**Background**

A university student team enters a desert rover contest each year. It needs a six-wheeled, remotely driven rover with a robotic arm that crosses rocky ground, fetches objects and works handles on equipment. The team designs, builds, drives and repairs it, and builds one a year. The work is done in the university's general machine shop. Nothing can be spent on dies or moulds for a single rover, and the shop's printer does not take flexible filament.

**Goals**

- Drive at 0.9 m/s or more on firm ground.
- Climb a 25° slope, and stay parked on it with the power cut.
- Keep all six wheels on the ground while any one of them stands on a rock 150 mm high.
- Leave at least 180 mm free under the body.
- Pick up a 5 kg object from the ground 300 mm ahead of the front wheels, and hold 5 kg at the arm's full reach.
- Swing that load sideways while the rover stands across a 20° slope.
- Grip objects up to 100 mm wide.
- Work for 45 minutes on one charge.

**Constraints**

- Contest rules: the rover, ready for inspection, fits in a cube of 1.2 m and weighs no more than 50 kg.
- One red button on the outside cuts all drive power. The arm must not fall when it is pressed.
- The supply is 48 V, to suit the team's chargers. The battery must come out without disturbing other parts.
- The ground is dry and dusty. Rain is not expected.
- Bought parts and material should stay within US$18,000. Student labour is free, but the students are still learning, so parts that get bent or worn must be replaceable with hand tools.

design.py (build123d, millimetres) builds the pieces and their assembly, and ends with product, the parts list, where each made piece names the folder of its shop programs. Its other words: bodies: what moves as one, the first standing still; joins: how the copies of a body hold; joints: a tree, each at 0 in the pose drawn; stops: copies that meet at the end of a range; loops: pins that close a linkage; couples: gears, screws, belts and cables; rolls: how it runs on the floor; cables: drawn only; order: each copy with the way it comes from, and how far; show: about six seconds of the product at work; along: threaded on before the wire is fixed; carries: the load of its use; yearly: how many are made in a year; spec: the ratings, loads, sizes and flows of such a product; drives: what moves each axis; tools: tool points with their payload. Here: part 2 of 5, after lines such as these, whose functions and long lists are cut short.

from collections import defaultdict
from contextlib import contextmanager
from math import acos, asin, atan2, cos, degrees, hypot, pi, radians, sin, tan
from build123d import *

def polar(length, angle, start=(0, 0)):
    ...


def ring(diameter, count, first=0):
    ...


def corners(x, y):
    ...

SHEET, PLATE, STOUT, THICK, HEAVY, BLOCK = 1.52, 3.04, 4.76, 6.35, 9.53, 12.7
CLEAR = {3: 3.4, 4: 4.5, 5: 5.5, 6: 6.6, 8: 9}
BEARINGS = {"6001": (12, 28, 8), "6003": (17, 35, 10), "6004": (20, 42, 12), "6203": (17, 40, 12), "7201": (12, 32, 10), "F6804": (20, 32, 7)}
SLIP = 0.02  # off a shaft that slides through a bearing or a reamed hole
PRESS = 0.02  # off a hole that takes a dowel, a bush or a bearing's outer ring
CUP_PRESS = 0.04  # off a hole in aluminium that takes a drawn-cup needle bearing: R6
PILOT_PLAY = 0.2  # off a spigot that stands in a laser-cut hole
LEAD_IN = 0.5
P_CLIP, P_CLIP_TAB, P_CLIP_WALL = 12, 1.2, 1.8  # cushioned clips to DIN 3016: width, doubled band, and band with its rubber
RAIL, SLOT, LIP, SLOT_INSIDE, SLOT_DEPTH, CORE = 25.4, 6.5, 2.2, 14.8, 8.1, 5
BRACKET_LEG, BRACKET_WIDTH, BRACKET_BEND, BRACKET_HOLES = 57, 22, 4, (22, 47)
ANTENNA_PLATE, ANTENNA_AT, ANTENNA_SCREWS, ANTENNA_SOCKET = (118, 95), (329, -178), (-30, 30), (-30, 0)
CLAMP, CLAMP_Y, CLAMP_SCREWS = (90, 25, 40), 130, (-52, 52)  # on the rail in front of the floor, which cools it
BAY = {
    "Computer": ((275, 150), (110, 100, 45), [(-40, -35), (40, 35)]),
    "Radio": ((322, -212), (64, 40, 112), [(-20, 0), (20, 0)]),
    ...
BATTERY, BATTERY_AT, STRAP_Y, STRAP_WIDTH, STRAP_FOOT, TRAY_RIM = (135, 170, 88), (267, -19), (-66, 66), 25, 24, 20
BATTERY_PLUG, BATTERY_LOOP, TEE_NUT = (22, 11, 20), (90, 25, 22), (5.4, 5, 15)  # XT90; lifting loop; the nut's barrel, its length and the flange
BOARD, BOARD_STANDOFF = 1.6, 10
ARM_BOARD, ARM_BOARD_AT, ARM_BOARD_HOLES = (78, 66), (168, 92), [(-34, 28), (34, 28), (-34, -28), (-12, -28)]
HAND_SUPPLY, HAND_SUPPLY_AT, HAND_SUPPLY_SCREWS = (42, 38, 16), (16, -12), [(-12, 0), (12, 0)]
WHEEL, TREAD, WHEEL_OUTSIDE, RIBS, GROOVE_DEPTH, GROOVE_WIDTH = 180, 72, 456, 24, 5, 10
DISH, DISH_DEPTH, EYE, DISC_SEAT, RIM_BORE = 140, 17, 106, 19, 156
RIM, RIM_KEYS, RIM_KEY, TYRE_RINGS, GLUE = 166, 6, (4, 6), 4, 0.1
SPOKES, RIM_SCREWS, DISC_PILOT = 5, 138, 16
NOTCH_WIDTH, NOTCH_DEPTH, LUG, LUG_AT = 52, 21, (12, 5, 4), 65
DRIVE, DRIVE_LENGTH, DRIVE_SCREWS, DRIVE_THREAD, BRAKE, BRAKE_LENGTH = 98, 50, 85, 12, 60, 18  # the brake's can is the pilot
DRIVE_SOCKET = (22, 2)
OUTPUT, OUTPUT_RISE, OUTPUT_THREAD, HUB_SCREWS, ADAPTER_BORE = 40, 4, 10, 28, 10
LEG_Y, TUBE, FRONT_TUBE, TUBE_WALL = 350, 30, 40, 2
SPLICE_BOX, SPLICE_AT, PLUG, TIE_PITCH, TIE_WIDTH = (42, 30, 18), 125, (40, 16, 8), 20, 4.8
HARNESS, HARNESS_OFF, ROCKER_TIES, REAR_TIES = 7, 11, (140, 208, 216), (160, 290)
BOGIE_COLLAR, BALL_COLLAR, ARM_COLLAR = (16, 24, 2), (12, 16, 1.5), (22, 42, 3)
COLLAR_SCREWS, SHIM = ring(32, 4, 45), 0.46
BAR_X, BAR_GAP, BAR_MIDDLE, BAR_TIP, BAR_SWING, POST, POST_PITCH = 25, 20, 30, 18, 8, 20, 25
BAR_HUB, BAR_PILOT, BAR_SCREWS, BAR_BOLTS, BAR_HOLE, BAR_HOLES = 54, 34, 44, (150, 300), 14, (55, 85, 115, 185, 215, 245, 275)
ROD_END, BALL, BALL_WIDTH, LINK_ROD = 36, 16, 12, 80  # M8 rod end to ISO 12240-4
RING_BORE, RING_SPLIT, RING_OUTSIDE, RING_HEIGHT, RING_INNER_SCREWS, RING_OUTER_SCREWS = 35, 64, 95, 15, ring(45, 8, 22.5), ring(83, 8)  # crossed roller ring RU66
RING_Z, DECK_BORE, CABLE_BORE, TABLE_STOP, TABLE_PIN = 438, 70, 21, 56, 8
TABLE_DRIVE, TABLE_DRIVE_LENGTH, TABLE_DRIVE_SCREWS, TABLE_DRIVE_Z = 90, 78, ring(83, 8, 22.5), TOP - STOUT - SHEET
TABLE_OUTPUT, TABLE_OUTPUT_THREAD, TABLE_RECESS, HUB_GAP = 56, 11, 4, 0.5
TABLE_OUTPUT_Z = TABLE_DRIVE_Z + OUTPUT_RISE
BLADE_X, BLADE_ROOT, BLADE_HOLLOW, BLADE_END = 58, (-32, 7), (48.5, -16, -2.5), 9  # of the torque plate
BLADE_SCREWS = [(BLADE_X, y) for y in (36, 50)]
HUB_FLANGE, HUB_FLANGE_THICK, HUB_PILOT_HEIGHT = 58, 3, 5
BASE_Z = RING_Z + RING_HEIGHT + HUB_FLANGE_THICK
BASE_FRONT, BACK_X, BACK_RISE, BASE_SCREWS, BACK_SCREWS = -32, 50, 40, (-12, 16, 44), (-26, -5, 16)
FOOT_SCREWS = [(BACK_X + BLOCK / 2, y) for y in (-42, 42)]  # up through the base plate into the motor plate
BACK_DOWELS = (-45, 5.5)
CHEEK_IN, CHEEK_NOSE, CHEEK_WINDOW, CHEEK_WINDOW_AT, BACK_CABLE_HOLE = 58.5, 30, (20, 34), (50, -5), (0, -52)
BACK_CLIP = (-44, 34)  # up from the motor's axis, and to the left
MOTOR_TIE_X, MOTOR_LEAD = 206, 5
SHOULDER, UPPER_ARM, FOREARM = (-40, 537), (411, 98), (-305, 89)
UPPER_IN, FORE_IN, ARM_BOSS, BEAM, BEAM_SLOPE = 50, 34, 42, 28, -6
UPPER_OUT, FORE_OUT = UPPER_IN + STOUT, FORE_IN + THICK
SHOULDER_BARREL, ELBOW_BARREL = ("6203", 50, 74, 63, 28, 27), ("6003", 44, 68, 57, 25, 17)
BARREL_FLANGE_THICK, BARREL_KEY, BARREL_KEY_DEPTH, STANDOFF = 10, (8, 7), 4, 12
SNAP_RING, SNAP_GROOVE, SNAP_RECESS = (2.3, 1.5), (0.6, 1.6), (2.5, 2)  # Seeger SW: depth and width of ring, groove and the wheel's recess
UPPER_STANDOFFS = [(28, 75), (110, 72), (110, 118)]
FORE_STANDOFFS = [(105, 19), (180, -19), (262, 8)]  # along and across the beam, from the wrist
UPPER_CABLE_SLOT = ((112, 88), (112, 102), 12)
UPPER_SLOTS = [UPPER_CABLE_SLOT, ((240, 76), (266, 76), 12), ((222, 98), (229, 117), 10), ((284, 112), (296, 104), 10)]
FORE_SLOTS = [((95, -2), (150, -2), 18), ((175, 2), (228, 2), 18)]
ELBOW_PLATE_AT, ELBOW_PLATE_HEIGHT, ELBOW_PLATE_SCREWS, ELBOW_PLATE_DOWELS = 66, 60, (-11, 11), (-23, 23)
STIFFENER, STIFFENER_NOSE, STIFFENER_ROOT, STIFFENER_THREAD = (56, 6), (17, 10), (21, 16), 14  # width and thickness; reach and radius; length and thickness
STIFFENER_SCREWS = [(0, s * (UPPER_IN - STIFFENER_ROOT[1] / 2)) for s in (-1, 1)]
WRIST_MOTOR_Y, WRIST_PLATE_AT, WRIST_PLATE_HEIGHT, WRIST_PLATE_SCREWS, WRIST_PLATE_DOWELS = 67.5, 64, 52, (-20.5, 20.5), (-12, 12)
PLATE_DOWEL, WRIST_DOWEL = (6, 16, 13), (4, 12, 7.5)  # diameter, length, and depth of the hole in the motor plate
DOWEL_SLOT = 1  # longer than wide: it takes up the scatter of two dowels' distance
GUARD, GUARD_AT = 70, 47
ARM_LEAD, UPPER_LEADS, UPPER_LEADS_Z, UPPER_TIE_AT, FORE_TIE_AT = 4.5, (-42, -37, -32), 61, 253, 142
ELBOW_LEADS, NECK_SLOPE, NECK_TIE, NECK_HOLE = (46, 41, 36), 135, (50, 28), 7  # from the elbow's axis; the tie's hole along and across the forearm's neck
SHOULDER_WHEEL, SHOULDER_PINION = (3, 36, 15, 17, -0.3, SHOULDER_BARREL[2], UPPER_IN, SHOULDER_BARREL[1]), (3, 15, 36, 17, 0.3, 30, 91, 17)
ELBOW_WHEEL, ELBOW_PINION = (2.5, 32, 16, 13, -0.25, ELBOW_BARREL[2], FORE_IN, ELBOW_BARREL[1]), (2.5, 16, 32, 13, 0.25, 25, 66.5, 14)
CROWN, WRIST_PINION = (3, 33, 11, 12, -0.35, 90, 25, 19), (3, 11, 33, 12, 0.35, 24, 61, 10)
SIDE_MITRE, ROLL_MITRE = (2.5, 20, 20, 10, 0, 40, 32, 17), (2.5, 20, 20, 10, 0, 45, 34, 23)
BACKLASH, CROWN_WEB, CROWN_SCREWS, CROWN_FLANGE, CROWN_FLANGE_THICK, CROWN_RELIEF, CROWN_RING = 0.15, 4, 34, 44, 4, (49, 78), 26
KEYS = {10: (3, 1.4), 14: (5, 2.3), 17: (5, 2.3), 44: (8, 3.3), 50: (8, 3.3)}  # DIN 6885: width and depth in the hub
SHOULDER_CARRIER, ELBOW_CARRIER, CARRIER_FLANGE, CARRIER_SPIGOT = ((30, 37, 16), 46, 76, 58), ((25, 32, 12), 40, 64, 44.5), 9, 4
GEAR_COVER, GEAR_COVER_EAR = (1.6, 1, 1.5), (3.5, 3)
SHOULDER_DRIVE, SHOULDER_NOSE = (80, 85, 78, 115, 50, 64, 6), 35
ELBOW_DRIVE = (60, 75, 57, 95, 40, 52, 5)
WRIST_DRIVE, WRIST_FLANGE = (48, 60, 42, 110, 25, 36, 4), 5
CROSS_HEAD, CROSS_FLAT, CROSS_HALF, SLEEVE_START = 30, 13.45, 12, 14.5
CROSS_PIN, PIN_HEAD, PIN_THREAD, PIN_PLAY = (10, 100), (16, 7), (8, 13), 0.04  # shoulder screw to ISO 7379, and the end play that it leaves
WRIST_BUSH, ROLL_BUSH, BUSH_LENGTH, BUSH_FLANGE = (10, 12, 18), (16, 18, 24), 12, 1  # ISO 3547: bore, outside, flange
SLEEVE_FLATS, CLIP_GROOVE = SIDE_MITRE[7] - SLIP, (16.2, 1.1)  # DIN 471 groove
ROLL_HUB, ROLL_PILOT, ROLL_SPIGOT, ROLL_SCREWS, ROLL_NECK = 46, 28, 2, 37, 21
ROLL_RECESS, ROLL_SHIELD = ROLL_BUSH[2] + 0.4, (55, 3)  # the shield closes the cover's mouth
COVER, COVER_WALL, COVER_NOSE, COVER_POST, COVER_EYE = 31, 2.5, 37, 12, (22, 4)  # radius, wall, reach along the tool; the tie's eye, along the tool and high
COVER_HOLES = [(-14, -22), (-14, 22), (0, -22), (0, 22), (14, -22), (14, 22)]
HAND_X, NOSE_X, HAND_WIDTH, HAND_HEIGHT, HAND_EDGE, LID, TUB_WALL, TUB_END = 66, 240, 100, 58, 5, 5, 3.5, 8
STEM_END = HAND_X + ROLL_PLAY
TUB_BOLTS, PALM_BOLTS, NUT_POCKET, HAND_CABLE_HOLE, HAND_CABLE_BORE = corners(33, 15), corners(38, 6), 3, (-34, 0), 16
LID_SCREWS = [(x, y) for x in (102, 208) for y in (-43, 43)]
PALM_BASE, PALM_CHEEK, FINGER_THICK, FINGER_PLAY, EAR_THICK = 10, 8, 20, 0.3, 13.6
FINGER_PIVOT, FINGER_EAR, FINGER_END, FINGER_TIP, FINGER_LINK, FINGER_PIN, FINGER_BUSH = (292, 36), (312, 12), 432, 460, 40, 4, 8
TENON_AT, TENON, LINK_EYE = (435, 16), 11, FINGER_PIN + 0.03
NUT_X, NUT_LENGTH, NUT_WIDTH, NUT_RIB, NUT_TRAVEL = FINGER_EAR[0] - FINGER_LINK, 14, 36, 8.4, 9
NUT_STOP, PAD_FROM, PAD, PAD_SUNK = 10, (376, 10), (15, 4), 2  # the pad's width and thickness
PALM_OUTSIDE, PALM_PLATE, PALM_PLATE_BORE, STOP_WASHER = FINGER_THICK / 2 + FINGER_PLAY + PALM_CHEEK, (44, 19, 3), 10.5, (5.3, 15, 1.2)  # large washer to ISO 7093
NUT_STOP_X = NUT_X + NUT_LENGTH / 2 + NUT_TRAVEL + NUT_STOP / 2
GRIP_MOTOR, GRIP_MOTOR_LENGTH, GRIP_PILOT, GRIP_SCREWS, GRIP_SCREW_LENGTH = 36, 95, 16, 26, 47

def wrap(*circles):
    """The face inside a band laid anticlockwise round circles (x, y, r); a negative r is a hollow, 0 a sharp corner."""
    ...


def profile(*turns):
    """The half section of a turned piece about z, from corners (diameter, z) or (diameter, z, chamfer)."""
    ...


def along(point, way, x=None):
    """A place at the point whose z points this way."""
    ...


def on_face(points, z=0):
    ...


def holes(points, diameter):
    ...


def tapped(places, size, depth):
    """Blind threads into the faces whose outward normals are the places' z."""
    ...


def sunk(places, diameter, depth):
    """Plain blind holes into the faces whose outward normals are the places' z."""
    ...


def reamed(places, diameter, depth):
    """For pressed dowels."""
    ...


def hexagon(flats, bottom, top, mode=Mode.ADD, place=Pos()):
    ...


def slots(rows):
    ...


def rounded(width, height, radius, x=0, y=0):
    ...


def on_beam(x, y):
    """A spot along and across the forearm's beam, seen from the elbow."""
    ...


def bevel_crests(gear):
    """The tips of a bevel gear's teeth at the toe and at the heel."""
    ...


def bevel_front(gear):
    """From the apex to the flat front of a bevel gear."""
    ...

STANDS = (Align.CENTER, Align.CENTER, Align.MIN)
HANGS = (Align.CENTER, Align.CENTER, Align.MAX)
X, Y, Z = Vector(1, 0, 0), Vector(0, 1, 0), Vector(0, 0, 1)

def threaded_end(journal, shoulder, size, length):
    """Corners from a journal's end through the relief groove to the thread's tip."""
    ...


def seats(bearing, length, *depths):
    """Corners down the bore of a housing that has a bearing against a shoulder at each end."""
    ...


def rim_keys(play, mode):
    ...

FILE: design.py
def make_rim():
    """z = 0 is the seat of the disc; two lugs in each of its notches take its torque, and six keys pass it to the tyre."""
    inside = DISC_SEAT - TREAD
    with BuildPart() as part:
        revolve(profile((EYE, 0), (RIM_BORE, 0), (RIM_BORE, inside, 1), (RIM, inside, 1), (RIM, DISC_SEAT), (DISH, DISC_SEAT), (EYE, DISC_SEAT - DISH_DEPTH)), Axis.Z)
        with BuildSketch(Plane.XY.offset(inside + 1)):
            rim_keys(0, Mode.ADD)
        extrude(amount=TREAD - 1)
        with PolarLocations(LUG_AT, SPOKES, 180 / SPOKES):
            with Locations(*((0, s * (NOTCH_WIDTH - LUG[1]) / 2) for s in (-1, 1))):
                Box(*LUG, align=(Align.MIN, Align.CENTER, Align.MAX))
        sunk([along((x, y, 0), -Z) for x, y in ring(RIM_SCREWS, SPOKES)], 3.1, 12)
    return part.part


def make_tyre():
    """One of the rubber rings that are glued side by side on a rim."""
    with BuildPart() as part:
        with BuildSketch():
            Circle(WHEEL / 2)
            Circle((RIM + GLUE) / 2, mode=Mode.SUBTRACT)
            rim_keys(GLUE, Mode.SUBTRACT)
            with PolarLocations(WHEEL / 2, RIBS, 180 / RIBS):
                Polygon((-GROOVE_DEPTH, -GROOVE_WIDTH / 4), (0, -GROOVE_WIDTH / 2), (0, GROOVE_WIDTH / 2), (-GROOVE_DEPTH, GROOVE_WIDTH / 4), align=None, mode=Mode.SUBTRACT)
        extrude(amount=TREAD / TYRE_RINGS)
    return part.part


# ---------------------------------------------------------------- differential
def make_bar_plate():
    with BuildPart() as part:
        extrude(wrap((0, 0, BAR_MIDDLE), (0, LEG_Y, BAR_TIP), (0, 0, BAR_MIDDLE), (0, -LEG_Y, BAR_TIP)), PLATE)
        holes([(0, 0)], BAR_PILOT + PILOT_PLAY)
        holes(ring(BAR_SCREWS, 4, 45), CLEAR[4])
        for rows, diameter in ((BAR_HOLES, BAR_HOLE), (BAR_BOLTS, CLEAR[5]), ([LEG_Y], BALL_COLLAR[0])):
            holes([(0, s * y) for y in rows for s in (-1, 1)], diameter)
    return part.part


def make_bar_hub():
    length = BAR_GAP + 2 * PLATE
    with BuildPart() as part:
        revolve(profile((BAR_PILOT, 0, LEAD_IN), (BAR_PILOT, PLATE), (BAR_HUB, PLATE, LEAD_IN), (BAR_HUB, length - PLATE, LEAD_IN), (BAR_PILOT, length - PLATE),
                        (BAR_PILOT, length, LEAD_IN), *seats("6001", length, *[PLATE + BEARINGS["6001"][2]] * 2)), Axis.Z)
        holes(ring(BAR_SCREWS, 4, 45), 4)
    return part.part


# ---------------------------------------------------------------- turntable and shoulder
HUB_DROP = RING_Z + RING_HEIGHT - TABLE_OUTPUT_Z + TABLE_RECESS - HUB_GAP


def make_turntable_hub():
    """Centres the base plate and the drive's output on the ring bearing; z = 0 lies on the inner ring."""
    top, fit = HUB_FLANGE_THICK + HUB_PILOT_HEIGHT, RING_BORE - 0.04
    with BuildPart() as part:
        revolve(profile((CABLE_BORE, -HUB_DROP, 1), (fit, -HUB_DROP, LEAD_IN), (fit, 0), (HUB_FLANGE, 0, LEAD_IN), (HUB_FLANGE, HUB_FLANGE_THICK, LEAD_IN),
                        (fit, HUB_FLANGE_THICK), (fit, top, LEAD_IN), (CABLE_BORE, top, 1)), Axis.Z)
        holes(RING_INNER_SCREWS, CLEAR[4])
    return part.part


def make_torque_plate():
    """Keeps the turntable's drive from turning. The drive hangs by its output, and the blade gives in all other ways, so that the ring alone carries the arm."""
    with BuildPart() as part:
        extrude(wrap((0, 0, RING_OUTSIDE / 2), (BLADE_X, *BLADE_ROOT), (*BLADE_SCREWS[1], BLADE_END), BLADE_HOLLOW), SHEET)
        holes([(0, 0)], DECK_BORE + PILOT_PLAY)
        holes(TABLE_DRIVE_SCREWS, CLEAR[4])
        holes(BLADE_SCREWS, CLEAR[6])
    return part.part


def make_torque_pad():
    """Holds the torque plate's blade off the deck."""
    with BuildPart() as part:
        extrude(wrap(*((x, y, BLADE_END) for x, y in BLADE_SCREWS)), STOUT)
        holes(BLADE_SCREWS, CLEAR[6])
    return part.part


def edge_places(spots, half, thickness):
    """The mouths of screws in the two edges at y = -half and half of a plate."""
    return [along((x, s * half, thickness / 2), Y * s) for x in spots for s in (-1, 1)]


def make_base_plate():
    rear = BACK_X + BLOCK
    with BuildPart() as part:
        extrude(rounded(rear - BASE_FRONT, 2 * CHEEK_IN, 1, (rear + BASE_FRONT) / 2), BLOCK)
        holes([(0, 0)], RING_BORE)
        holes(RING_INNER_SCREWS, CLEAR[4])
        holes(FOOT_SCREWS, CLEAR[5])
        holes([(TABLE_STOP, 0)], TABLE_PIN - PRESS)
        tapped(edge_places(BASE_SCREWS, CHEEK_IN, BLOCK), 5, 12)
    return part.part


def dowel_holes(lower, upper, dowel=PLATE_DOWEL):
    """The upper dowel places a side plate; the lower one, in a slot that points at the other, only keeps it from turning."""
    width, slope = dowel[0] + SLIP, degrees(atan2(upper[1] - lower[1], upper[0] - lower[0]))
    holes([upper], width)
    slots([(polar(-DOWEL_SLOT / 2, slope, lower), polar(DOWEL_SLOT / 2, slope, lower), width)])


def make_cheek():
    rear, bottom = BACK_X + BLOCK - SHOULDER[0], BASE_Z - SHOULDER[1]
    with BuildPart() as part:
        extrude(wrap((BASE_FRONT - SHOULDER[0] + 5, bottom + 5, 5), (rear - 3, bottom + 3, 3), (rear - 10, CHEEK_NOSE - 8, 10), (0, 0, CHEEK_NOSE)), HEAVY)
        extrude(rounded(*CHEEK_WINDOW, 3, *CHEEK_WINDOW_AT), HEAVY, mode=Mode.SUBTRACT)
        holes([(0, 0)], ARM_COLLAR[0])
        holes(COLLAR_SCREWS, 4)
        holes(cheek_screws(), CLEAR[5])
        dowel_holes(*back_plate_holes(BACK_DOWELS))
    return part.part


def back_plate_holes(heights):
    return [(BACK_X + BLOCK / 2 - SHOULDER[0], z) for z in heights]


def cheek_screws():
    return [(x - SHOULDER[0], BASE_Z + BLOCK / 2 - SHOULDER[1]) for x in BASE_SCREWS] + back_plate_holes(BACK_SCREWS)


def motor_face(drive):
    """Pilot bore and screw holes for a gearmotor."""
    pilot, circle, screw = drive[4:]
    holes([(0, 0)], pilot)
    holes(ring(circle, 4, 45), CLEAR[screw])


def foot_places():
    return [along((BASE_Z + BLOCK - SHOULDER[1], y, BLOCK / 2), -X) for x, y in FOOT_SCREWS]


def make_shoulder_motor_plate():
    """x is up, and the origin is on the motor's axis."""
    bottom = BASE_Z + BLOCK - SHOULDER[1]
    with BuildPart() as part:
        extrude(rounded(BACK_RISE - bottom, 2 * CHEEK_IN, 1, (BACK_RISE + bottom) / 2), BLOCK)
        motor_face(SHOULDER_DRIVE)
        holes([BACK_CABLE_HOLE[::-1]], CABLE_BORE)
        holes([BACK_CLIP], 5)
        tapped(edge_places(BACK_SCREWS, CHEEK_IN, BLOCK), 5, 12)
        tapped(foot_places(), 5, 14)
        reamed(edge_places(BACK_DOWELS, CHEEK_IN, BLOCK), *PLATE_DOWEL[::2])
    return part.part


def carrier(sizes, drive, gear, plate):
    """Holds a needle bearing close behind a pinion's teeth. It shares pilot bore and screws with the gearbox; z counts from the apex."""
    (bore, outside, length), nose, flange, start = sizes
    pilot, circle, screw = drive[4:]
    front, end, relief = plate - CARRIER_FLANGE, plate + CARRIER_SPIGOT, bore + 3
    with BuildPart() as part:
        revolve(profile((outside - CUP_PRESS, start, LEAD_IN), (nose, start, LEAD_IN), (nose, front), (flange, front, LEAD_IN), (flange, plate, LEAD_IN), (pilot - SLIP, plate),
                        (pilot - SLIP, end, LEAD_IN), (relief, end), (relief, start + length), (outside - CUP_PRESS, start + length)), Axis.Z)
        holes(ring(circle, 4, 45), CLEAR[screw])
        sunk([along((0, flange / 2, gear[6] - SET_SCREW_IN), Y)], CLEAR[SET_SCREW[0]], flange / 2)  # the way to the pinion's set screw
        holes(cover_screws(gear), 3)
    return part.part


def make_shoulder_carrier():
    return carrier(SHOULDER_CARRIER, SHOULDER_DRIVE, SHOULDER_PINION, BACK_X - SHOULDER[0])


def make_elbow_carrier():
    return carrier(ELBOW_CARRIER, ELBOW_DRIVE, ELBOW_PINION, ELBOW_PLATE_AT)


def cover_screws(gear):
    """Two M3 screws just outside the cover's wall."""
    return ring(2 * (bevel_crests(gear)[1].X + GEAR_COVER[0] + GEAR_COVER[1] + 3.1), 2)


def gear_cover(drive, gear, wheel, plate):
    """Keeps fingers out of the mesh. It goes on over the pinion, and its ears lie on the carrier's flange; x points to the wheel, z counts from the apex."""
    (skin, play, gap), (ear, thick), (head, height) = GEAR_COVER, GEAR_COVER_EAR, HEADS["Cap"][drive[6]]
    (toe, heel), (near, far), front = bevel_crests(gear), bevel_crests(wheel), plate - CARRIER_FLANGE
    inside = [(2 * (toe.X + play), toe.Z), (2 * (heel.X + play), heel.Z), (2 * (heel.X + play), front)]
    room = profile((0, near.Z - gap), (2 * near.X, near.Z - gap), (2 * (far.X + gap), far.Z - gap), (2 * (far.X + gap), 2 * far.Z), (0, 2 * far.Z))
    with BuildPart() as part:
        extrude(Pos(0, 0, front - thick) * wrap(*((x, y, ear) for x, y in cover_screws(gear))), thick)
        sunk([Pos(0, 0, front)], inside[-1][0] + skin, thick)
        revolve(profile(*inside, *((d + 2 * skin, z) for d, z in inside[::-1])), Axis.Z)
        sunk(on_face(ring(drive[5], 4, 45), front), head + 1, height + 1)  # room for the heads of the carrier's screws
        with Locations(along((0, 0, 0), X)):
            add(Solid.revolve(room, 360, Axis.Z), mode=Mode.SUBTRACT)
        holes(cover_screws(gear), CLEAR[3])
    return part.part


def make_shoulder_cover():
    return gear_cover(SHOULDER_DRIVE, SHOULDER_PINION, SHOULDER_WHEEL, BACK_X - SHOULDER[0])


def make_elbow_cover():
    return gear_cover(ELBOW_DRIVE, ELBOW_PINION, ELBOW_WHEEL, ELBOW_PLATE_AT)


def barrel(sizes, inside, plate, wheel):
    """Holds a joint's two bearings. One link plate is screwed to its flange, the other to the bevel wheel on its far end.

    The wheel slides on over a key, which lines its holes up with the flange's and passes on the near plate's half of the torque; a snap ring takes its thrust.
    The key is an 8 x 7 because the barrel is hollow, and lies under the teeth that the pinion never reaches. z counts from the arm's middle.
    """
    bearing, seat, flange, circle, key, key_at = sizes
    end, fit, front, (deep, wide) = inside + plate, seat - SLIP, bevel_front(wheel), SNAP_GROOVE
    back, floor = BARREL_FLANGE_THICK - inside, inside - SNAP_RECESS[1] + SNAP_RING[1]
    groove = [(fit, floor - wide), (seat - 2 * deep, floor - wide), (seat - 2 * deep, floor), (fit, floor)]
    with BuildPart() as part:
        revolve(profile((fit, -end, LEAD_IN), (fit, -inside), (flange, -inside, LEAD_IN), (flange, back, LEAD_IN), (seat + 2, back), (seat + 2, front, 0.3), (fit, front),
                        *groove, (fit, end, LEAD_IN), *((d, z - end, *edge) for d, z, *edge in seats(bearing, 2 * end))), Axis.Z)
        holes(ring(circle, 6, 30), 5)
        with BuildSketch(Plane.YZ.offset(seat / 2 - BARREL_KEY_DEPTH)):
            with Locations((0, key_at)):
                SlotOverall(key, BARREL_KEY[0], rotation=90)
        extrude(amount=BARREL_KEY[1], mode=Mode.SUBTRACT)
    return part.part


def make_shoulder_barrel():
    return barrel(SHOULDER_BARREL, UPPER_IN, STOUT, SHOULDER_WHEEL)


def make_elbow_barrel():
    return barrel(ELBOW_BARREL, FORE_IN, THICK, ELBOW_WHEEL)


# ---------------------------------------------------------------- upper arm and forearm
def arm_board_holes():
    return [(ARM_BOARD_AT[0] + x, ARM_BOARD_AT[1] + y) for x, y in ARM_BOARD_HOLES]


def elbow_plate_holes(heights):
    return [(UPPER_ARM[0] - ELBOW_PLATE_AT - BLOCK / 2, UPPER_ARM[1] + z) for z in heights]


def upper_arm_screws():
    return ring(SHOULDER_BARREL[3], 6) + UPPER_STANDOFFS + elbow_plate_holes(ELBOW_PLATE_SCREWS)


def make_upper_arm_plate():
    """Cranked, so that it folds back over the shoulder's motor."""
    with BuildPart() as part:
        extrude(wrap((0, 0, ARM_BOSS), (72, 46, -12), (345, 93, 40), (*UPPER_ARM, 36), (115, 95, 40), (36, 68, 40)), STOUT)
        holes([(0, 0)], SHOULDER_BARREL[1] + PILOT_PLAY)
        holes([UPPER_ARM], ARM_COLLAR[0])
        holes([(UPPER_ARM[0] + x, UPPER_ARM[1] + y) for x, y in COLLAR_SCREWS], CLEAR[4])
        holes(upper_arm_screws(), CLEAR[5])
        dowel_holes(*elbow_plate_holes(ELBOW_PLATE_DOWELS))
        holes(arm_board_holes(), CLEAR[3])
        slots(UPPER_SLOTS)
    return part.part


def make_elbow_motor_plate():
    with BuildPart() as part:
        extrude(rounded(ELBOW_PLATE_HEIGHT, 2 * UPPER_IN, 1), BLOCK)
        motor_face(ELBOW_DRIVE)
        holes(STIFFENER_SCREWS, CLEAR[6])
        tapped(edge_places(ELBOW_PLATE_SCREWS, UPPER_IN, BLOCK), 5, 14)
        reamed(edge_places(ELBOW_PLATE_DOWELS, UPPER_IN, BLOCK), *PLATE_DOWEL[::2])
    return part.part


def stiffener_outline():
    half, (reach, radius) = STIFFENER[0] / 2, STIFFENER_NOSE
    return wrap((radius - reach, radius - half, radius), (ELBOW_PLATE_AT - 1, 1 - half, 1), (ELBOW_PLATE_AT - 1, half - 1, 1), (radius - reach, half - radius, radius))


STIFFENER_BUTT = along((ELBOW_PLATE_AT, 0, -STIFFENER_ROOT[1] / 2), X)


def make_fork_stiffener():
    """Lies inside an upper arm's plate, and braces the elbow's ring against the motor plate; z = 0 is its outer face, and x points to the motor."""
    length, thick = STIFFENER_ROOT
    with BuildPart() as part:
        extrude(stiffener_outline(), -thick)
        with Locations((ELBOW_PLATE_AT - length, 0, -STIFFENER[1])):  # room for the forearm
            Box(2 * ELBOW_PLATE_AT, 2 * STIFFENER[0], thick, align=(Align.MAX, Align.CENTER, Align.MAX), mode=Mode.SUBTRACT)
        holes([(0, 0)], ARM_COLLAR[0] + 0.5)
        holes(COLLAR_SCREWS, 4)
        tapped([STIFFENER_BUTT], 6, STIFFENER_THREAD)
    return part.part


def wrist_plate_holes(heights):
    return [on_beam(WRIST_PLATE_AT + HEAVY / 2, z) for z in heights]


def on_neck(x, y):
    """A spot along and across the forearm's neck, seen from the elbow."""
    return polar(y, NECK_SLOPE - 90, polar(x, NECK_SLOPE))


def forearm_screws():
    return ring(ELBOW_BARREL[3], 6) + [on_beam(*spot) for spot in FORE_STANDOFFS]


def make_forearm_plate():
    with BuildPart() as part:
        extrude(wrap((0, 0, ARM_BOSS), (*on_beam(260, BEAM - 45), 45), (*FOREARM, BEAM), (*on_beam(258, -BEAM - 10), -10)), THICK)
        holes([(0, 0)], ELBOW_BARREL[1] + PILOT_PLAY)
        holes([FOREARM], BEARINGS["F6804"][1] - PRESS)
        holes(forearm_screws(), CLEAR[5])
        holes(wrist_plate_holes(WRIST_PLATE_SCREWS), 4)
        dowel_holes(*wrist_plate_holes(WRIST_PLATE_DOWELS), WRIST_DOWEL)
        holes([on_neck(*NECK_TIE)], NECK_HOLE)
        slots([(on_beam(*a), on_beam(*b), width) for a, b, width in FORE_SLOTS])
    return part.part


def wrist_dowel_places():
    return [along((x, FORE_OUT - WRIST_MOTOR_Y, HEAVY / 2), -Y) for x in WRIST_PLATE_DOWELS]


def make_wrist_motor_plate():
    """Stands out from the forearm; x is across the beam, y outward, and the origin is on the motor's axis."""
    half = WRIST_MOTOR_Y - FORE_OUT
    with BuildPart() as part:
        extrude(rounded(WRIST_PLATE_HEIGHT, 2 * half, 1), HEAVY)
        motor_face(WRIST_DRIVE)
        holes([along((x, 0, HEAVY / 2), Y) for x in WRIST_PLATE_SCREWS], CLEAR[4])
        reamed(wrist_dowel_places(), *WRIST_DOWEL[::2])
    return part.part


def guard_screws():
    return [(WRIST_PLATE_AT + HEAVY / 2 - GUARD_AT, y) for y in WRIST_PLATE_SCREWS]


def make_pinion_guard():
    with BuildPart() as part:
        Cylinder(GUARD / 2, PLATE, align=STANDS)
        holes(guard_screws(), CLEAR[4])
        slots([((-2, y), (12, y), 7) for y in (-7, 7)])
    return part.part


CROWN_SEAT = bevel_front(CROWN) + CROWN_WEB


def make_crown_ring():
    """Lies under the heads of a crown gear's screws."""
    with BuildPart() as part:
        Cylinder(CROWN_FLANGE / 2, SHEET, align=STANDS)
        Hole(CROWN_RING / 2)
        holes(ring(CROWN_SCREWS, 6), CLEAR[4])
    return part.part


BEARING_FLANGE, CLIP_AT = 1.5, bevel_front(SIDE_MITRE)
SLEEVE_SHOULDER, SLEEVE_END = FORE_IN - BEARING_FLANGE + BEARINGS["F6804"][2], WRIST_MOTOR_Y - CROWN_SEAT
FLATS_END = FORE_IN - BEARING_FLANGE + 0.2
PIN_WASHER = (CROSS_PIN[1] - PIN_PLAY) / 2 - SLEEVE_END - BUSH_FLANGE


def make_wrist_washer():
    """Passes a sleeve's thrust to the wrist's pin; the pair is faced at assembly to leave the pin its end play."""
    return make_ring(CROSS_PIN[0] + 0.1, WRIST_BUSH[2], PIN_WASHER)


def make_wrist_sleeve():
    """Carries a crown gear outside the forearm's plate, and on its hexagon a mitre gear inside it; z counts from the wrist's middle."""
    journal, flange, (groove, width), bore = BEARINGS["F6804"][0] - SLIP, SLEEVE_END - CROWN_FLANGE_THICK, CLIP_GROOVE, WRIST_BUSH[1]
    tip = SLEEVE_FLATS - 0.1
    clip = [(tip, CLIP_AT - width), (groove, CLIP_AT - width), (groove, CLIP_AT), (journal, CLIP_AT)]
    with BuildPart() as part:
        revolve(profile((bore, SLEEVE_START, 0.3), (tip, SLEEVE_START, LEAD_IN), *clip, (journal, SLEEVE_SHOULDER), (23.5, SLEEVE_SHOULDER), (23.5, flange),
                        (CROWN_FLANGE, flange, LEAD_IN), (CROWN_FLANGE, SLEEVE_END, LEAD_IN), (bore, SLEEVE_END, 0.3)), Axis.Z)
        holes(ring(CROWN_SCREWS, 6), 4)
        with BuildSketch(Plane.XY.offset(CLIP_AT)):
            Circle(journal)
            RegularPolygon(SLEEVE_FLATS / 2, 6, major_radius=False, mode=Mode.SUBTRACT)
        extrude(amount=FLATS_END - CLIP_AT, mode=Mode.SUBTRACT)
    return part.part


def make_wrist_cross():
    """The stem, turned to f7, on which the hand rolls. A set screw from behind makes the pitch axis' pin turn with it."""
    journal, shoulder = ROLL_BUSH[0] - SLIP, ROLL_MITRE[6] + ROLL_SPIGOT - BUSH_FLANGE
    with BuildPart() as part:
        revolve(profile((0, -CROSS_HALF), (CROSS_HEAD, -CROSS_HALF, 1), (CROSS_HEAD, CROSS_HALF, 1), (ROLL_NECK, CROSS_HALF), (ROLL_NECK, shoulder, 0.3), (journal, shoulder),
                        *threaded_end(journal, STEM_END, 8, 14)), Axis.Z)
        with Locations(*((0, s * (CROSS_FLAT + 2), 0) for s in (-1, 1))):
            Box(CROSS_HEAD, 4, 2 * CROSS_HALF, mode=Mode.SUBTRACT)
        holes([along((0, 0, 0), Y)], CROSS_PIN[0])
        holes([along((0, 0, 0), X)], 4)
        sunk([along((0, 0, -CROSS_HALF), -Z)], SET_SCREW[0], CROSS_HALF)
    return part.part


def make_wrist_cover():
    """Two of these close round the mitre gears and pitch with the cross; x is up, z along the tool."""
    half, inner, (eye, rise) = FORE_IN - 0.6, COVER - COVER_WALL, COVER_EYE
    with BuildPart() as part:
        Cylinder(COVER, 2 * half, rotation=(90, 0, 0))
        Cylinder(COVER, COVER_NOSE, align=STANDS)
        with Locations((COVER - 1, 0, eye)):
            Box(rise + 1, 6, TIE_WIDTH + 6, align=(Align.MIN, Align.CENTER, Align.CENTER))
        with Locations((COVER + 1, 0, eye)):
            Box(2, 6, TIE_WIDTH + 0.6, mode=Mode.SUBTRACT)
        Cylinder(inner, 2 * half, rotation=(90, 0, 0), mode=Mode.SUBTRACT)
        Cylinder(inner, COVER_NOSE, align=STANDS, mode=Mode.SUBTRACT)
        with Locations(along((0, 0, 0), X)):
            Cylinder(COVER_POST / 2, COVER + 0.5, align=STANDS)
        Cylinder(CROSS_HEAD / 2, 2 * CROSS_HALF, mode=Mode.SUBTRACT)  # a saddle that keeps it from turning
        holes([along((0, 0, 0), X)], CLEAR[4])
        holes([along((0, y, z), X) for z, y in COVER_HOLES], 4)
        with Locations((0.1, 0, 0)):
            Box(2 * COVER, 3 * COVER, 3 * COVER, align=(Align.MAX, Align.CENTER, Align.CENTER), mode=Mode.SUBTRACT)
    return part.part


def make_roll_hub():
    """Runs on two flanged bushes: the mitre teeth load it with more than a ball bearing of this size bears."""
    length, bore = HAND_X - ROLL_MITRE[6], ROLL_BUSH[1]
    with BuildPart() as part:
        revolve(profile((ROLL_SHIELD[0], 0, LEAD_IN), (*ROLL_SHIELD, LEAD_IN), (ROLL_HUB, ROLL_SHIELD[1]), (ROLL_HUB, length, LEAD_IN), (ROLL_RECESS, length),
                        (ROLL_RECESS, length - BUSH_FLANGE), (bore, length - BUSH_FLANGE, LEAD_IN),
                        (bore, ROLL_SPIGOT, LEAD_IN), (ROLL_PILOT, ROLL_SPIGOT), (ROLL_PILOT, 0, LEAD_IN)), Axis.Z)
        holes(ring(ROLL_SCREWS, 4, 45), CLEAR[4])
    return part.part


# ---------------------------------------------------------------- gripper
def make_hand_plate():
    with BuildPart() as part:
        extrude(rounded(HAND_WIDTH, HAND_HEIGHT, HAND_EDGE), THICK)
        holes([(0, 0)], ROLL_RECESS)
        holes(ring(ROLL_SCREWS, 4, 45) + TUB_BOLTS, CLEAR[4])
        holes([HAND_CABLE_HOLE], HAND_CABLE_BORE)
    return part.part


TUB_START, LID_Z = HAND_X + THICK, HAND_HEIGHT / 2 - LID


def across_hand(x, spots, way=X):
    return [along((x, y, z), way) for y, z in spots]


def tub_nuts(bolts):
    """The floors of the pockets that keep the nuts from turning."""
    x, way = (TUB_START + TUB_END - NUT_POCKET, X) if bolts is TUB_BOLTS else (NOSE_X - TUB_END + NUT_POCKET, -X)
    return [along((x, y, z), way, Y) for y, z in bolts]

def make_gripper_tub():
    length, middle, depth = NOSE_X - TUB_START, (NOSE_X + TUB_START) / 2, HAND_HEIGHT - LID
    with BuildPart() as part:
        with Locations((middle, 0, LID_Z)):
            Box(length, HAND_WIDTH, depth, align=HANGS)
            chamfer(part.edges().filter_by(Axis.X).group_by(Axis.Z)[0], 3)
            Box(length - 2 * TUB_END, HAND_WIDTH - 2 * TUB_WALL, depth - TUB_WALL, align=HANGS, mode=Mode.SUBTRACT)
        with Locations(*on_face(LID_SCREWS, LID_Z)):
            Cylinder(4.5, depth - TUB_WALL, align=HANGS)
        sunk(on_face(LID_SCREWS, LID_Z), 4, 8)  # for M3 heat-set inserts
        for x, width in ((TUB_START, ROLL_SCREWS + 9), (NOSE_X - TUB_END, GRIP_MOTOR + 1)):  # room for the hub's screws and the motor
            extrude(Plane.YZ.offset(x) * wrap((0, 0, width / 2), (0, HAND_HEIGHT, width / 2)), TUB_END, mode=Mode.SUBTRACT)
        sunk(across_hand(TUB_START + TUB_END, TUB_BOLTS) + across_hand(NOSE_X, PALM_BOLTS), CLEAR[4], TUB_END)
        hexagon(HAND_CABLE_BORE + 0.3, 0, TUB_END, Mode.SUBTRACT, along((TUB_START, *HAND_CABLE_HOLE), X, Y))  # six-sided, so that its roof prints
        for place in tub_nuts(TUB_BOLTS) + tub_nuts(PALM_BOLTS):
            hexagon(7.3, 0, NUT_POCKET, Mode.SUBTRACT, place)
    return part.part


def make_gripper_lid():
    with BuildPart() as part:
        with Locations(((NOSE_X + TUB_START) / 2, 0, LID_Z)):
            Box(NOSE_X - TUB_START - 0.4, HAND_WIDTH, LID, align=STANDS)
        chamfer(part.edges().filter_by(Axis.X).group_by(Axis.Z)[-1], 3)
        holes(LID_SCREWS, CLEAR[3])
    return part.part


def make_palm():
    """Two cheeks that carry the fingers' pivots, guide the nut and keep the links on their pins."""
    gap, (x, y) = FINGER_THICK / 2 + FINGER_PLAY, FINGER_PIVOT
    side = [(NOSE_X + 1, 30, 0), (x - 28, 38, -12), (x, y + 2, 12), (x + 19, y + 1, -6), (x + 26, 20, 10)]
    with BuildPart() as part:
        extrude(Plane.YZ.offset(NOSE_X) * rounded(HAND_WIDTH, HAND_HEIGHT, HAND_EDGE), PALM_BASE)
        for z in (gap, -gap - PALM_CHEEK):
            extrude(Pos(0, 0, z) * wrap(*((a, -b, r) for a, b, r in side), *side[::-1]), PALM_CHEEK)
        holes([(x, -y), (x, y)], 5.3)
        holes([(NUT_STOP_X, 0)], NUT_STOP)
        sunk(across_hand(NOSE_X + PALM_BASE, [(0, 0)]), GRIP_PILOT + 0.3, PALM_BASE)
        sunk(across_hand(NOSE_X + PALM_BASE, ring(GRIP_SCREWS, 2)), CLEAR[3], PALM_BASE)
        sunk(across_hand(NOSE_X + PALM_BASE, PALM_BOLTS), CLEAR[4], PALM_BASE)
    return part.part


def make_palm_plate():
    """Lies under the heads of the motor's screws, and spreads their pull over the palm's nylon."""
    with BuildPart() as part:
        extrude(rounded(*PALM_PLATE), PLATE)
        Hole(PALM_PLATE_BORE / 2)
        holes(ring(GRIP_SCREWS, 2), CLEAR[3])
    return part.part


def tenon(mode):
    """The knob that keys a rubber tip to its finger."""
    with Locations(TENON_AT):
        Cylinder(TENON / 2, FINGER_THICK, mode=mode)


PAD_RUN = Vector(FINGER_END, 3) - Vector(PAD_FROM)
PAD_LENGTH = round(PAD_RUN.length) - 1
PAD_SEAT = along(PAD_FROM, PAD_RUN.cross(Z), PAD_RUN) * Pos(0, 0, -PAD_SUNK)


def make_finger():
    (x, y), ear = FINGER_PIVOT, FINGER_EAR
    with BuildPart() as part:
        with BuildSketch():
            with BuildLine():
                ThreePointArc((x, y + 12), (365, 49), (FINGER_END, 30))
                Line((FINGER_END, 30), (FINGER_END, 3))
                ThreePointArc((FINGER_END, 3), PAD_FROM, (ear[0] + 3, ear[1] - 6))
                Polyline((ear[0] + 3, ear[1] - 6), (x, y), (x, y + 12))
            make_face()
            add(wrap((x, y, 12), (*ear, 7)))
        extrude(amount=FINGER_THICK / 2, both=True)
        fillet(part.edges().filter_by(GeomType.CIRCLE).filter_by(lambda e: e.length > 100), 5)
        with Locations(PAD_SEAT):
            Box(PAD_LENGTH + 4, 2 * FINGER_THICK, PAD[1], align=(Align.MIN, Align.CENTER, Align.MIN), mode=Mode.SUBTRACT)
        tenon(Mode.ADD)
        with Locations(*((ear[0] - 15, ear[1] - 4, s * (EAR_THICK / 2 + 3)) for s in (-1, 1))):  # room for the links
            Box(48, 30, 6, mode=Mode.SUBTRACT)
        holes([FINGER_PIVOT], FINGER_BUSH + 0.3)
        holes([ear], FINGER_PIN - PRESS)
    return part.part


def make_fingertip():
    with BuildPart() as part:
        extrude(wrap((FINGER_END, 0, 0), (FINGER_TIP - 3, 3, 3), (FINGER_TIP - 14, 12, 14), (FINGER_END, 30, 0)), FINGER_THICK / 2, both=True)
        tenon(Mode.SUBTRACT)
    return part.part


def make_finger_pad():
    """Lines the finger where it takes a rod or a handle."""
    with BuildPart() as part:
        extrude(rounded(PAD_LENGTH - 0.4, PAD[0], 2, PAD_LENGTH / 2), PAD[1])
    return part.part


def make_finger_link():
    with BuildPart() as part:
        extrude(wrap((0, 0, 5), (FINGER_LINK, 0, 5)), PLATE)
        holes([(0, 0), (FINGER_LINK, 0)], LINK_EYE)
    return part.part


def nut_outline():
    rib, high, low, end = NUT_RIB / 2, FINGER_THICK / 2 + FINGER_PLAY - 0.15, EAR_THICK / 2, NUT_WIDTH / 2
    quarter = [(end - 1, low - 1, 1), (rib + 2.5, low + 2.5, -2.5), (rib - 0.5, high - 0.5, 0.5)]
    half = quarter + [(-x, y, r) for x, y, r in quarter[::-1]]
    return wrap(*half, *((-x, -y, r) for x, y, r in half))


def make_drive_nut():
    """Its ribs slide between the palm's cheeks; z is the screw's axis."""
    with BuildPart() as part:
        extrude(nut_outline(), NUT_LENGTH / 2, both=True)
        holes([(0, 0)], 8)
        holes([along((s * FINGER_EAR[1], 0, 0), Y) for s in (-1, 1)], FINGER_PIN - PRESS)
    return part.part


# ---------------------------------------------------------------- standard parts
HEADS = {"Cap": {3: (5.5, 3), 4: (7, 4), 5: (8.5, 5), 6: (10, 6)}, "Button": {3: (5.7, 1.65), 4: (7.6, 2.2), 5: (9.5, 2.75), 6: (10.5, 3.3), 8: (14, 4.4)}}
LOCKNUTS = {4: (7, 3.2, 5), 5: (8, 4.7, 6.2), 8: (13, 6.8, 9.2), 10: (16, 8.4, 11.4), 12: (18, 10.8, 14.4)}
WASHERS = {8: (8.4, 16, 1.6), 10: (10.5, 20, 2)}


def make_screw(kind, size, length):
    head, height = HEADS[kind][size]
    crown = [(head, height, size / 10)] if kind == "Cap" else [(head, 0.15 * height), (0.9 * head, 0.4 * height), (0.55 * head, height)]
    with BuildPart() as part:
        revolve(profile((0, -length), (size, -length, 0.4), (size, 0), (head, 0), *crown, (0, height)), Axis.Z)
        hexagon(size * (0.8 if kind == "Cap" else 0.4), height / 2, height, Mode.SUBTRACT)
    return part.part


def make_wrist_pin():
    """A shoulder screw: its head and its nut bear on the two sleeves, and so tie the forearm's fork against the mitre gears' thrust."""
    (journal, length), (head, height), (size, thread) = CROSS_PIN, PIN_HEAD, PIN_THREAD
    with BuildPart() as part:
        revolve(profile((0, -length - thread), (size, -length - thread, 0.8), (size, -length), (journal - SLIP, -length, 0.2), (journal - SLIP, 0), (head, 0), (head, height, 0.8), (0, height)), Axis.Z)
        hexagon(5, height / 2, height, Mode.SUBTRACT)
    return part.part


def make_tapping_screw():
    with BuildPart() as part:
        revolve(profile((0, -13), (0.8, -13), (3.9, -10), (3.9, 0), (7.4, 0), (7.4, 1.9), (4.9, 3.2), (0, 3.2)), Axis.Z)
    return part.part


def make_pin(diameter, start, end):
    with BuildPart() as part:
        revolve(profile((0, start), (diameter, start, diameter / 10), (diameter, end, diameter / 10), (0, end)), Axis.Z)
    return part.part


def make_nut(size, flats, height, total=0):
    with BuildPart() as part:
        hexagon(flats, 0, height)
        if total:
            Cylinder(0.45 * flats, total, align=STANDS)
        Hole(size / 2)
    return part.part


def make_ring(bore, outside, length, start=0):
    with BuildPart() as part:
        revolve(profile((bore, start), (outside, start), (outside, start + length), (bore, start + length)), Axis.Z)
    return part.part


def race(code):
    bore, outside = BEARINGS[code][:2]
    return bore + 0.32 * (outside - bore)


def make_inner_ring(code):
    bore, outside, width = BEARINGS[code]
    with BuildPart() as part:
        revolve(profile((bore, 0, 0.3), (race(code), 0), (race(code), width), (bore, width, 0.3)), Axis.Z)
    return part.part


def make_outer_ring(code):
    outside, width = BEARINGS[code][1:]
    rim = [(outside, width - BEARING_FLANGE), (outside + 3, width - BEARING_FLANGE), (outside + 3, width)] if code[0] == "F" else [(outside, width, 0.3)]
    with BuildPart() as part:
        revolve(profile((race(code) + 0.6, 0), (outside, 0, 0.3), *rim, (race(code) + 0.6, width)), Axis.Z)
    return part.part


T_NUT_PITCH, T_NUT_THICK, T_NUT_NOSE = BRACKET_HOLES[1] - BRACKET_HOLES[0], 3.2, 1.5
T_NUTS = {"T-nut": [0], "Double T-nut": [-T_NUT_PITCH / 2, T_NUT_PITCH / 2]}


def make_t_nut(kind):
    """z = 0 is the rail's face, x runs along the slot."""
    length = 2 * T_NUTS[kind][-1] + 14
    with BuildPart() as part:
        with Locations((0, 0, -LIP)):
            Box(length, 11, T_NUT_THICK, align=HANGS)
            Box(length, SLOT - 0.3, T_NUT_NOSE, align=STANDS)
        holes([(x, 0) for x in T_NUTS[kind]], 5)
    return part.part


def make_board_standoff():
    return make_nut(3, 5.5, BOARD_STANDOFF)


def make_rod_end():
    with BuildPart() as part:
        Cylinder(12, 9)
        revolve(Rot(0, 90, 0) * profile((0, 9), (8, 9), (12.5, 17), (12.5, ROD_END - 5), (15, ROD_END - 5), (15, ROD_END), (8, ROD_END), (8, ROD_END - 16), (0, ROD_END - 16)), Axis.X)
        Sphere(BALL / 2 + 0.05, mode=Mode.SUBTRACT)
    return part.part


def make_rod_end_ball():
    with BuildPart() as part:
        Sphere(BALL / 2)
        Box(2 * BALL, 2 * BALL, BALL_WIDTH, mode=Mode.INTERSECT)
        Hole(4)
    return part.part


def make_bush(bore, outside, flange):
    """For an H7 housing and an f7 shaft, as ISO 3547 asks; its flange stands on z = 0."""
    end = BUSH_FLANGE - BUSH_LENGTH
    with BuildPart() as part:
        revolve(profile((bore + SLIP, end), (outside + PRESS, end, 0.3), (outside + PRESS, 0), (flange, 0), (flange, BUSH_FLANGE), (bore + SLIP, BUSH_FLANGE, 0.3)), Axis.Z)
    return part.part


def make_needle_bearing(bore, outside, length):
    with BuildPart() as part:
        revolve(profile((bore + 0.04, 0, LEAD_IN), (outside, 0, 0.8), (outside, length, 0.8), (bore + 0.04, length, LEAD_IN)), Axis.Z)
    return part.part


def make_tee_nut():
    """Its flange lies under z = 0."""
    barrel, length, flange = TEE_NUT
    with BuildPart() as part:
        revolve(profile((4, -1), (flange, -1), (flange, 0), (barrel, 0), (barrel, length, 0.3), (4, length)), Axis.Z)
    return part.part


def make_cable_bush(hole, length):
    """Lines a hole in metal; its collar stands on z = 0. It is slit, and goes round the leads once their plugs are through the bare hole."""
    with BuildPart() as part:
        revolve(profile((hole - 1.6, -length), (hole, -length, 0.3), (hole, 0), (hole + 3, 0), (hole + 3, 1.5, 0.4), (hole - 1.6, 1.5, 0.4)), Axis.Z)
        Box(hole, 0.4, 3 * length, align=(Align.MIN, Align.CENTER, Align.CENTER), mode=Mode.SUBTRACT)
    return part.part


def clip_middle(lead):
    return (P_CLIP + lead) / 2 + P_CLIP_WALL, lead / 2 + P_CLIP_WALL


def make_clip(lead):
    """Its tab lies on z = 0 under a screw at the origin; the lead runs along y."""
    (x, z), half = clip_middle(lead), P_CLIP / 2
    with BuildPart() as part:
        band = wrap((-half, 0, 0), (x, z, z), (half, P_CLIP_TAB + 0.5, -0.5), (-half, P_CLIP_TAB, 0))
        extrude(Plane.XZ * band, half, both=True)
        holes([along((x, 0, z), Y)], lead)
        holes([(0, 0)], 5.3)
    return part.part


def make_grommet():
    a, b, width = UPPER_CABLE_SLOT
    with BuildPart() as part:
        for wall, low, high in ((0, 0, STOUT), (1, -1.5, 0), (1, STOUT, STOUT + 1.5)):
            extrude(Pos(0, 0, low) * wrap((*a, width / 2 + wall), (*b, width / 2 + wall)), high - low)
        slots([(a, b, width - 4)])
    return part.part


def make_splice_block():
    with BuildPart() as part:
        Box(SPLICE_BOX[0] - 4.4, SPLICE_BOX[1] - 4.4, SPLICE_BOX[2] - 2.1, align=STANDS)
    return part.part


def make_key(length):
    with BuildPart() as part:
        with BuildSketch():
            SlotOverall(length, BARREL_KEY[0])
        extrude(amount=BARREL_KEY[1])
    return part.part


def make_snap_ring(shaft):
    """Its gap lies over the keyway."""
    bore = shaft - 2 * SNAP_GROOVE[0]
    with BuildPart() as part:
        add(make_ring(bore, bore + 2 * SNAP_RING[0], SNAP_RING[1]))
        Box(shaft, 3, 4, align=(Align.MIN, Align.CENTER, Align.CENTER), mode=Mode.SUBTRACT)
    return part.part


def make_circlip():
    with BuildPart() as part:
        add(make_ring(CLIP_GROOVE[0], 20.8, 1, -1))
        with Locations(*((9.6, y, 0) for y in (-3.2, 3.2))):
            Cylinder(2, 1, align=HANGS)
            Hole(0.85)
        Cylinder(CLIP_GROOVE[0] / 2, 1, align=HANGS, mode=Mode.SUBTRACT)
        Box(20, 2, 4, align=(Align.MIN, Align.CENTER, Align.CENTER), mode=Mode.SUBTRACT)
    return part.part


def tie(*circles, lock=0):
    with BuildPart() as part:
        extrude(wrap(*((x, y, r + 1) for x, y, r in circles)), TIE_WIDTH / 2, both=True)
        extrude(wrap(*circles), TIE_WIDTH, both=True, mode=Mode.SUBTRACT)
        with Locations((circles[0][0] - circles[0][2] - 2.6, lock)):
            Box(4, 6, TIE_WIDTH + 2)
    return part.part


def make_plug_tie():
    """Round a leg's tube, the splice box outside it and the plug on top."""
    half, out = TUBE / 2, TUBE / 2 + SPLICE_BOX[2]
    band = [(-half, -half), (out - 2, -half), (out, 2 - half), (out, half - 2), (out - 2, half), (PLUG[1] / 2, half + PLUG[2]), (-PLUG[1] / 2, half + PLUG[2]), (-half, half)]
    return tie(*((x, y, 0.02) for x, y in band))


def make_leg_tie():
    a, b, c, d = ((x, y, 0.02) for x, y in corners(TUBE / 2, TUBE / 2))
    return tie(a, b, c, (0, (TUBE + HARNESS) / 2 + 0.5, HARNESS / 2 + 0.5), d)


def make_rocker_tie():
    a, b, c, d = ((x, y, 0.02) for x, y in corners(TUBE / 2, FRONT_TUBE / 2))
    return tie(a, b, ((TUBE + HARNESS) / 2 + 0.5, HARNESS_OFF, HARNESS / 2 + 0.5), c, d)


MOTOR_LEAD_AT = (SHOULDER_DRIVE[2] + MOTOR_LEAD) / 2 + 0.5


def make_motor_tie():
    """Round the shoulder's motor and its lead, which lies at x."""
    return tie((0, 0, SHOULDER_DRIVE[2] / 2 + 0.02), (MOTOR_LEAD_AT, 0, MOTOR_LEAD / 2 + 0.5))


def make_upper_arm_tie():
    """Round the three wrist leads and the plate's lower edge, through its second slot; x is the arm's y."""
    (x, slot), _, width = UPPER_SLOTS[1]
    top, bottom = slot - width / 2, 54.5
    return tie((-UPPER_OUT, bottom, 0.02), (-UPPER_IN, bottom, 0.02), (UPPER_LEADS[-1], UPPER_LEADS_Z, ARM_LEAD / 2 + 0.5), (-UPPER_IN, top, 0.02), (-UPPER_OUT, top, 0.02), lock=UPPER_LEADS_Z)


FORE_LEAD = ((FORE_IN + FORE_OUT) / 2, BEAM + ARM_LEAD / 2 + 0.5)


def make_forearm_tie():
    """Round the gripper's lead and the plate's upper edge, through its first slot."""
    (x, slot), _, width = FORE_SLOTS[0]
    bottom = slot + width / 2
    return tie((FORE_IN, bottom, 0.02), (FORE_OUT, bottom, 0.02), (*FORE_LEAD, THICK / 2 + 0.02), lock=BEAM - 8)


NECK_LEAD, COVER_LEAD = -FORE_OUT - ARM_LEAD / 2 - 0.5, COVER + COVER_EYE[1] + ARM_LEAD / 2 + 0.3


def make_neck_tie():
    """Round the three wrist leads where they leave the elbow, and through the near forearm plate; x is across the neck."""
    inner, room = NECK_TIE[1] + 1, ARM_LEAD / 2 + 0.5
    return tie((inner, -FORE_OUT, 0.02), (ELBOW_LEADS[-1], NECK_LEAD, room), (ELBOW_LEADS[0], NECK_LEAD, room), (ARM_BOSS + 2, -FORE_IN, 0.02), (inner, -FORE_IN, 0.02), lock=-FORE_OUT - 3.2)


def make_cover_tie():
    """Round the gripper's lead and through the eye of the wrist's cover; y is up."""
    return tie((-3, COVER + 2, 0.02), (3, COVER + 2, 0.02), (0, COVER_LEAD, 3.02), lock=COVER + 5)


# ---------------------------------------------------------------- bought drives and gears
SOCKET, ISOLATOR_DEPTH, STOP_DEPTH, CHARGE_DEPTH, BATTERY_PLUG_AT = (10, 8, 4), 36, 42, 14, (-50, -10)
SOCKETS = {
    "Turntable drive": [along((TABLE_DRIVE / 2 - 1, 0, -45), X, Y)],
    "Gripper motor": [along((0, 0, -GRIP_MOTOR_LENGTH), -Z)],
    "Computer": [along((-48, y, BAY["Computer"][1][2]), Z, Y) for y in range(-36, 37, 18)],
    "Radio": [along((x, BAY["Radio"][1][1] / 2, 102), Y, X) for x in (ANTENNA_AT[0] + ANTENNA_SOCKET[0] - BAY["Radio"][0][0], 0, 20)],
    "Converter": on_face([(-12, 15), (12, 15), (12, -15)], BAY["Converter"][1][2]),
    "Navigation unit": on_face([(0, 0), (0, 16)], BAY["Navigation unit"][1][2]),
    "Main fuse": on_face([(0, -26), (0, 26)], BAY["Main fuse"][1][2]),
    "Contactor": on_face([(0, -12), (0, 12), (-14, 0)], BAY["Contactor"][1][2]),
    "Control fuse": on_face([(0, -15), (0, 15)], BAY["Control fuse"][1][2]),
    "Charge fuse": on_face([(0, -15), (0, 15)], BAY["Charge fuse"][1][2]),
    "Charge diode": on_face([(0, -15), (0, 15)], BAY["Charge diode"][1][2]),
    "Battery": on_face([(-50, 25)], BATTERY[2]),
    "Bus clamp": [along((0, CLAMP[1] / 2, CLAMP[2] / 2), Y, X)],
    "Charge socket": [along((0, 0, -CHARGE_DEPTH), -Z)],
    "Hand supply": [along((HAND_SUPPLY[0] / 2, 0, 9), X, Y)],
    "Isolator": [along((x, 0, -ISOLATOR_DEPTH), -Z) for x in (-9, 9)],
    "Stop button": [along((0, 0, -STOP_DEPTH), -Z)],
    "Camera": [along((26, 12, 18), Y)],
}


def sockets(name):
    """Keyed sockets, or capped studs for the heavy leads."""
    with Locations(*SOCKETS[name]):
        Box(*SOCKET, align=STANDS)


def make_wheel_drive():
    """Its brake stands out behind it, through the bracket, with the socket sunk in its back."""
    mouth, floor = DRIVE_SOCKET[0], DRIVE_SOCKET[1] - BRAKE_LENGTH
    with BuildPart() as part:
        revolve(profile((0, floor), (mouth, floor), (mouth, -BRAKE_LENGTH), (BRAKE, -BRAKE_LENGTH, 1), (BRAKE, 0), (DRIVE, 0, 1), (DRIVE, DRIVE_LENGTH - 8, 2),
                        (DRIVE - 16, DRIVE_LENGTH - 8), (DRIVE - 16, DRIVE_LENGTH, 1), (OUTPUT + 0.1, DRIVE_LENGTH), (OUTPUT + 0.1, DRIVE_LENGTH - 10), (0, DRIVE_LENGTH - 10)), Axis.Z)
        sunk([along((x, y, 0), -Z) for x, y in ring(DRIVE_SCREWS, 4, 45)], 4, DRIVE_THREAD)
    return part.part


def make_wheel_drive_output():
    with BuildPart() as part:
        revolve(profile((0, -9.9 - OUTPUT_RISE), (OUTPUT, -9.9 - OUTPUT_RISE), (OUTPUT, 0, LEAD_IN), (0, 0)), Axis.Z)
        sunk(on_face(ring(HUB_SCREWS, 6)), 4, OUTPUT_THREAD)
    return part.part


def make_turntable_drive():
    neck = CABLE_BORE + 6.1
    with BuildPart() as part:
        revolve(profile((neck, -TABLE_DRIVE_LENGTH), (TABLE_DRIVE, -TABLE_DRIVE_LENGTH, 2), (TABLE_DRIVE, -10), (RING_OUTSIDE, -10, 1), (RING_OUTSIDE, 0), (DECK_BORE - 0.04, 0),
                        (DECK_BORE - 0.04, 3, LEAD_IN), (TABLE_OUTPUT + 0.1, 3), (TABLE_OUTPUT + 0.1, -10), (neck, -10)), Axis.Z)
        sunk(on_face(TABLE_DRIVE_SCREWS), 4, 9)
        sockets("Turntable drive")
    return part.part


def make_turntable_output():
    low = -OUTPUT_RISE - 9.9
    with BuildPart() as part:
        revolve(profile((CABLE_BORE, -TABLE_DRIVE_LENGTH - OUTPUT_RISE), (CABLE_BORE + 6, -TABLE_DRIVE_LENGTH - OUTPUT_RISE), (CABLE_BORE + 6, low), (TABLE_OUTPUT, low),
                        (TABLE_OUTPUT, 0, LEAD_IN), (RING_BORE, 0, LEAD_IN), (RING_BORE, -TABLE_RECESS), (CABLE_BORE, -TABLE_RECESS)), Axis.Z)
        sunk(on_face(RING_INNER_SCREWS), 4, TABLE_OUTPUT_THREAD)
    return part.part


RING_SUNK = 4.4


def make_turntable_outer_ring():
    with BuildPart() as part:
        revolve(profile((RING_SPLIT + 0.1, 0), (RING_OUTSIDE - SLIP, 0, 0.6), (RING_OUTSIDE - SLIP, RING_HEIGHT, 0.6), (RING_SPLIT + 0.1, RING_HEIGHT)), Axis.Z)
        with Locations(*on_face(RING_OUTER_SCREWS, RING_HEIGHT)):
            CounterBoreHole(CLEAR[4] / 2, 4, RING_SUNK)
    return part.part


def make_turntable_inner_ring():
    with BuildPart() as part:
        revolve(profile((RING_BORE, 0, 0.6), (RING_SPLIT, 0), (RING_SPLIT, RING_HEIGHT), (RING_BORE, RING_HEIGHT, 0.6)), Axis.Z)
        holes(RING_INNER_SCREWS, CLEAR[4])
    return part.part


def gearbox(drive, pinion, length):
    """Its face is z = 0, and the shaft points to -z."""
    outside, (pilot, circle, screw), seal = drive[0], drive[4:], pinion[7] + 5.1
    with BuildPart() as part:
        revolve(profile((seal, -3), (pilot - 0.04, -3, LEAD_IN), (pilot - 0.04, 0), (outside, 0, 1), (outside, length, 1), (0, length), (0, 20), (seal, 20)), Axis.Z)
        sunk([along((x, y, 0), -Z) for x, y in ring(circle, 4, 45)], screw, 14)
    return part.part


def motor(drive):
    """With a groove before the brake and encoder, and a socket for power and CAN in its back."""
    outside, length = drive[2:4]
    groove = [(outside, 0.55 * length), (outside - 2, 0.55 * length), (outside - 2, 0.55 * length + 3), (outside, 0.55 * length + 3)]
    with BuildPart() as part:
        revolve(profile((0, 0), (outside, 0, 1), *groove, (outside, length, 2), (0, length)), Axis.Z)
        with Locations((0, 0, length)):
            Box(18, 12, SOCKET[2], align=STANDS)
    return part.part


def output_shaft(pinion, face):
    """Keyed, with a shoulder for its pinion; z counts from the pinion's apex."""
    back, bore = pinion[6:]
    end, (width, depth) = bevel_front(pinion) + 0.5, KEYS[bore]
    with BuildPart() as part:
        revolve(profile((0, end), (bore - SLIP, end, LEAD_IN), (bore - SLIP, back), (bore + 5, back), (bore + 5, face + 19.9), (0, face + 19.9)), Axis.Z)
        with Locations((0, 0, back - 2)):
            Box(bore / 2 + depth - 0.2, width - SLIP, back - end - 5, align=(Align.MIN, Align.CENTER, Align.MAX))
    return part.part


SHOULDER_FACE, ELBOW_FACE, WRIST_FACE = BACK_X + BLOCK - SHOULDER[0], ELBOW_PLATE_AT + BLOCK, WRIST_PLATE_AT + HEAVY
SET_SCREW, SET_SCREW_IN = (4, 6), 5
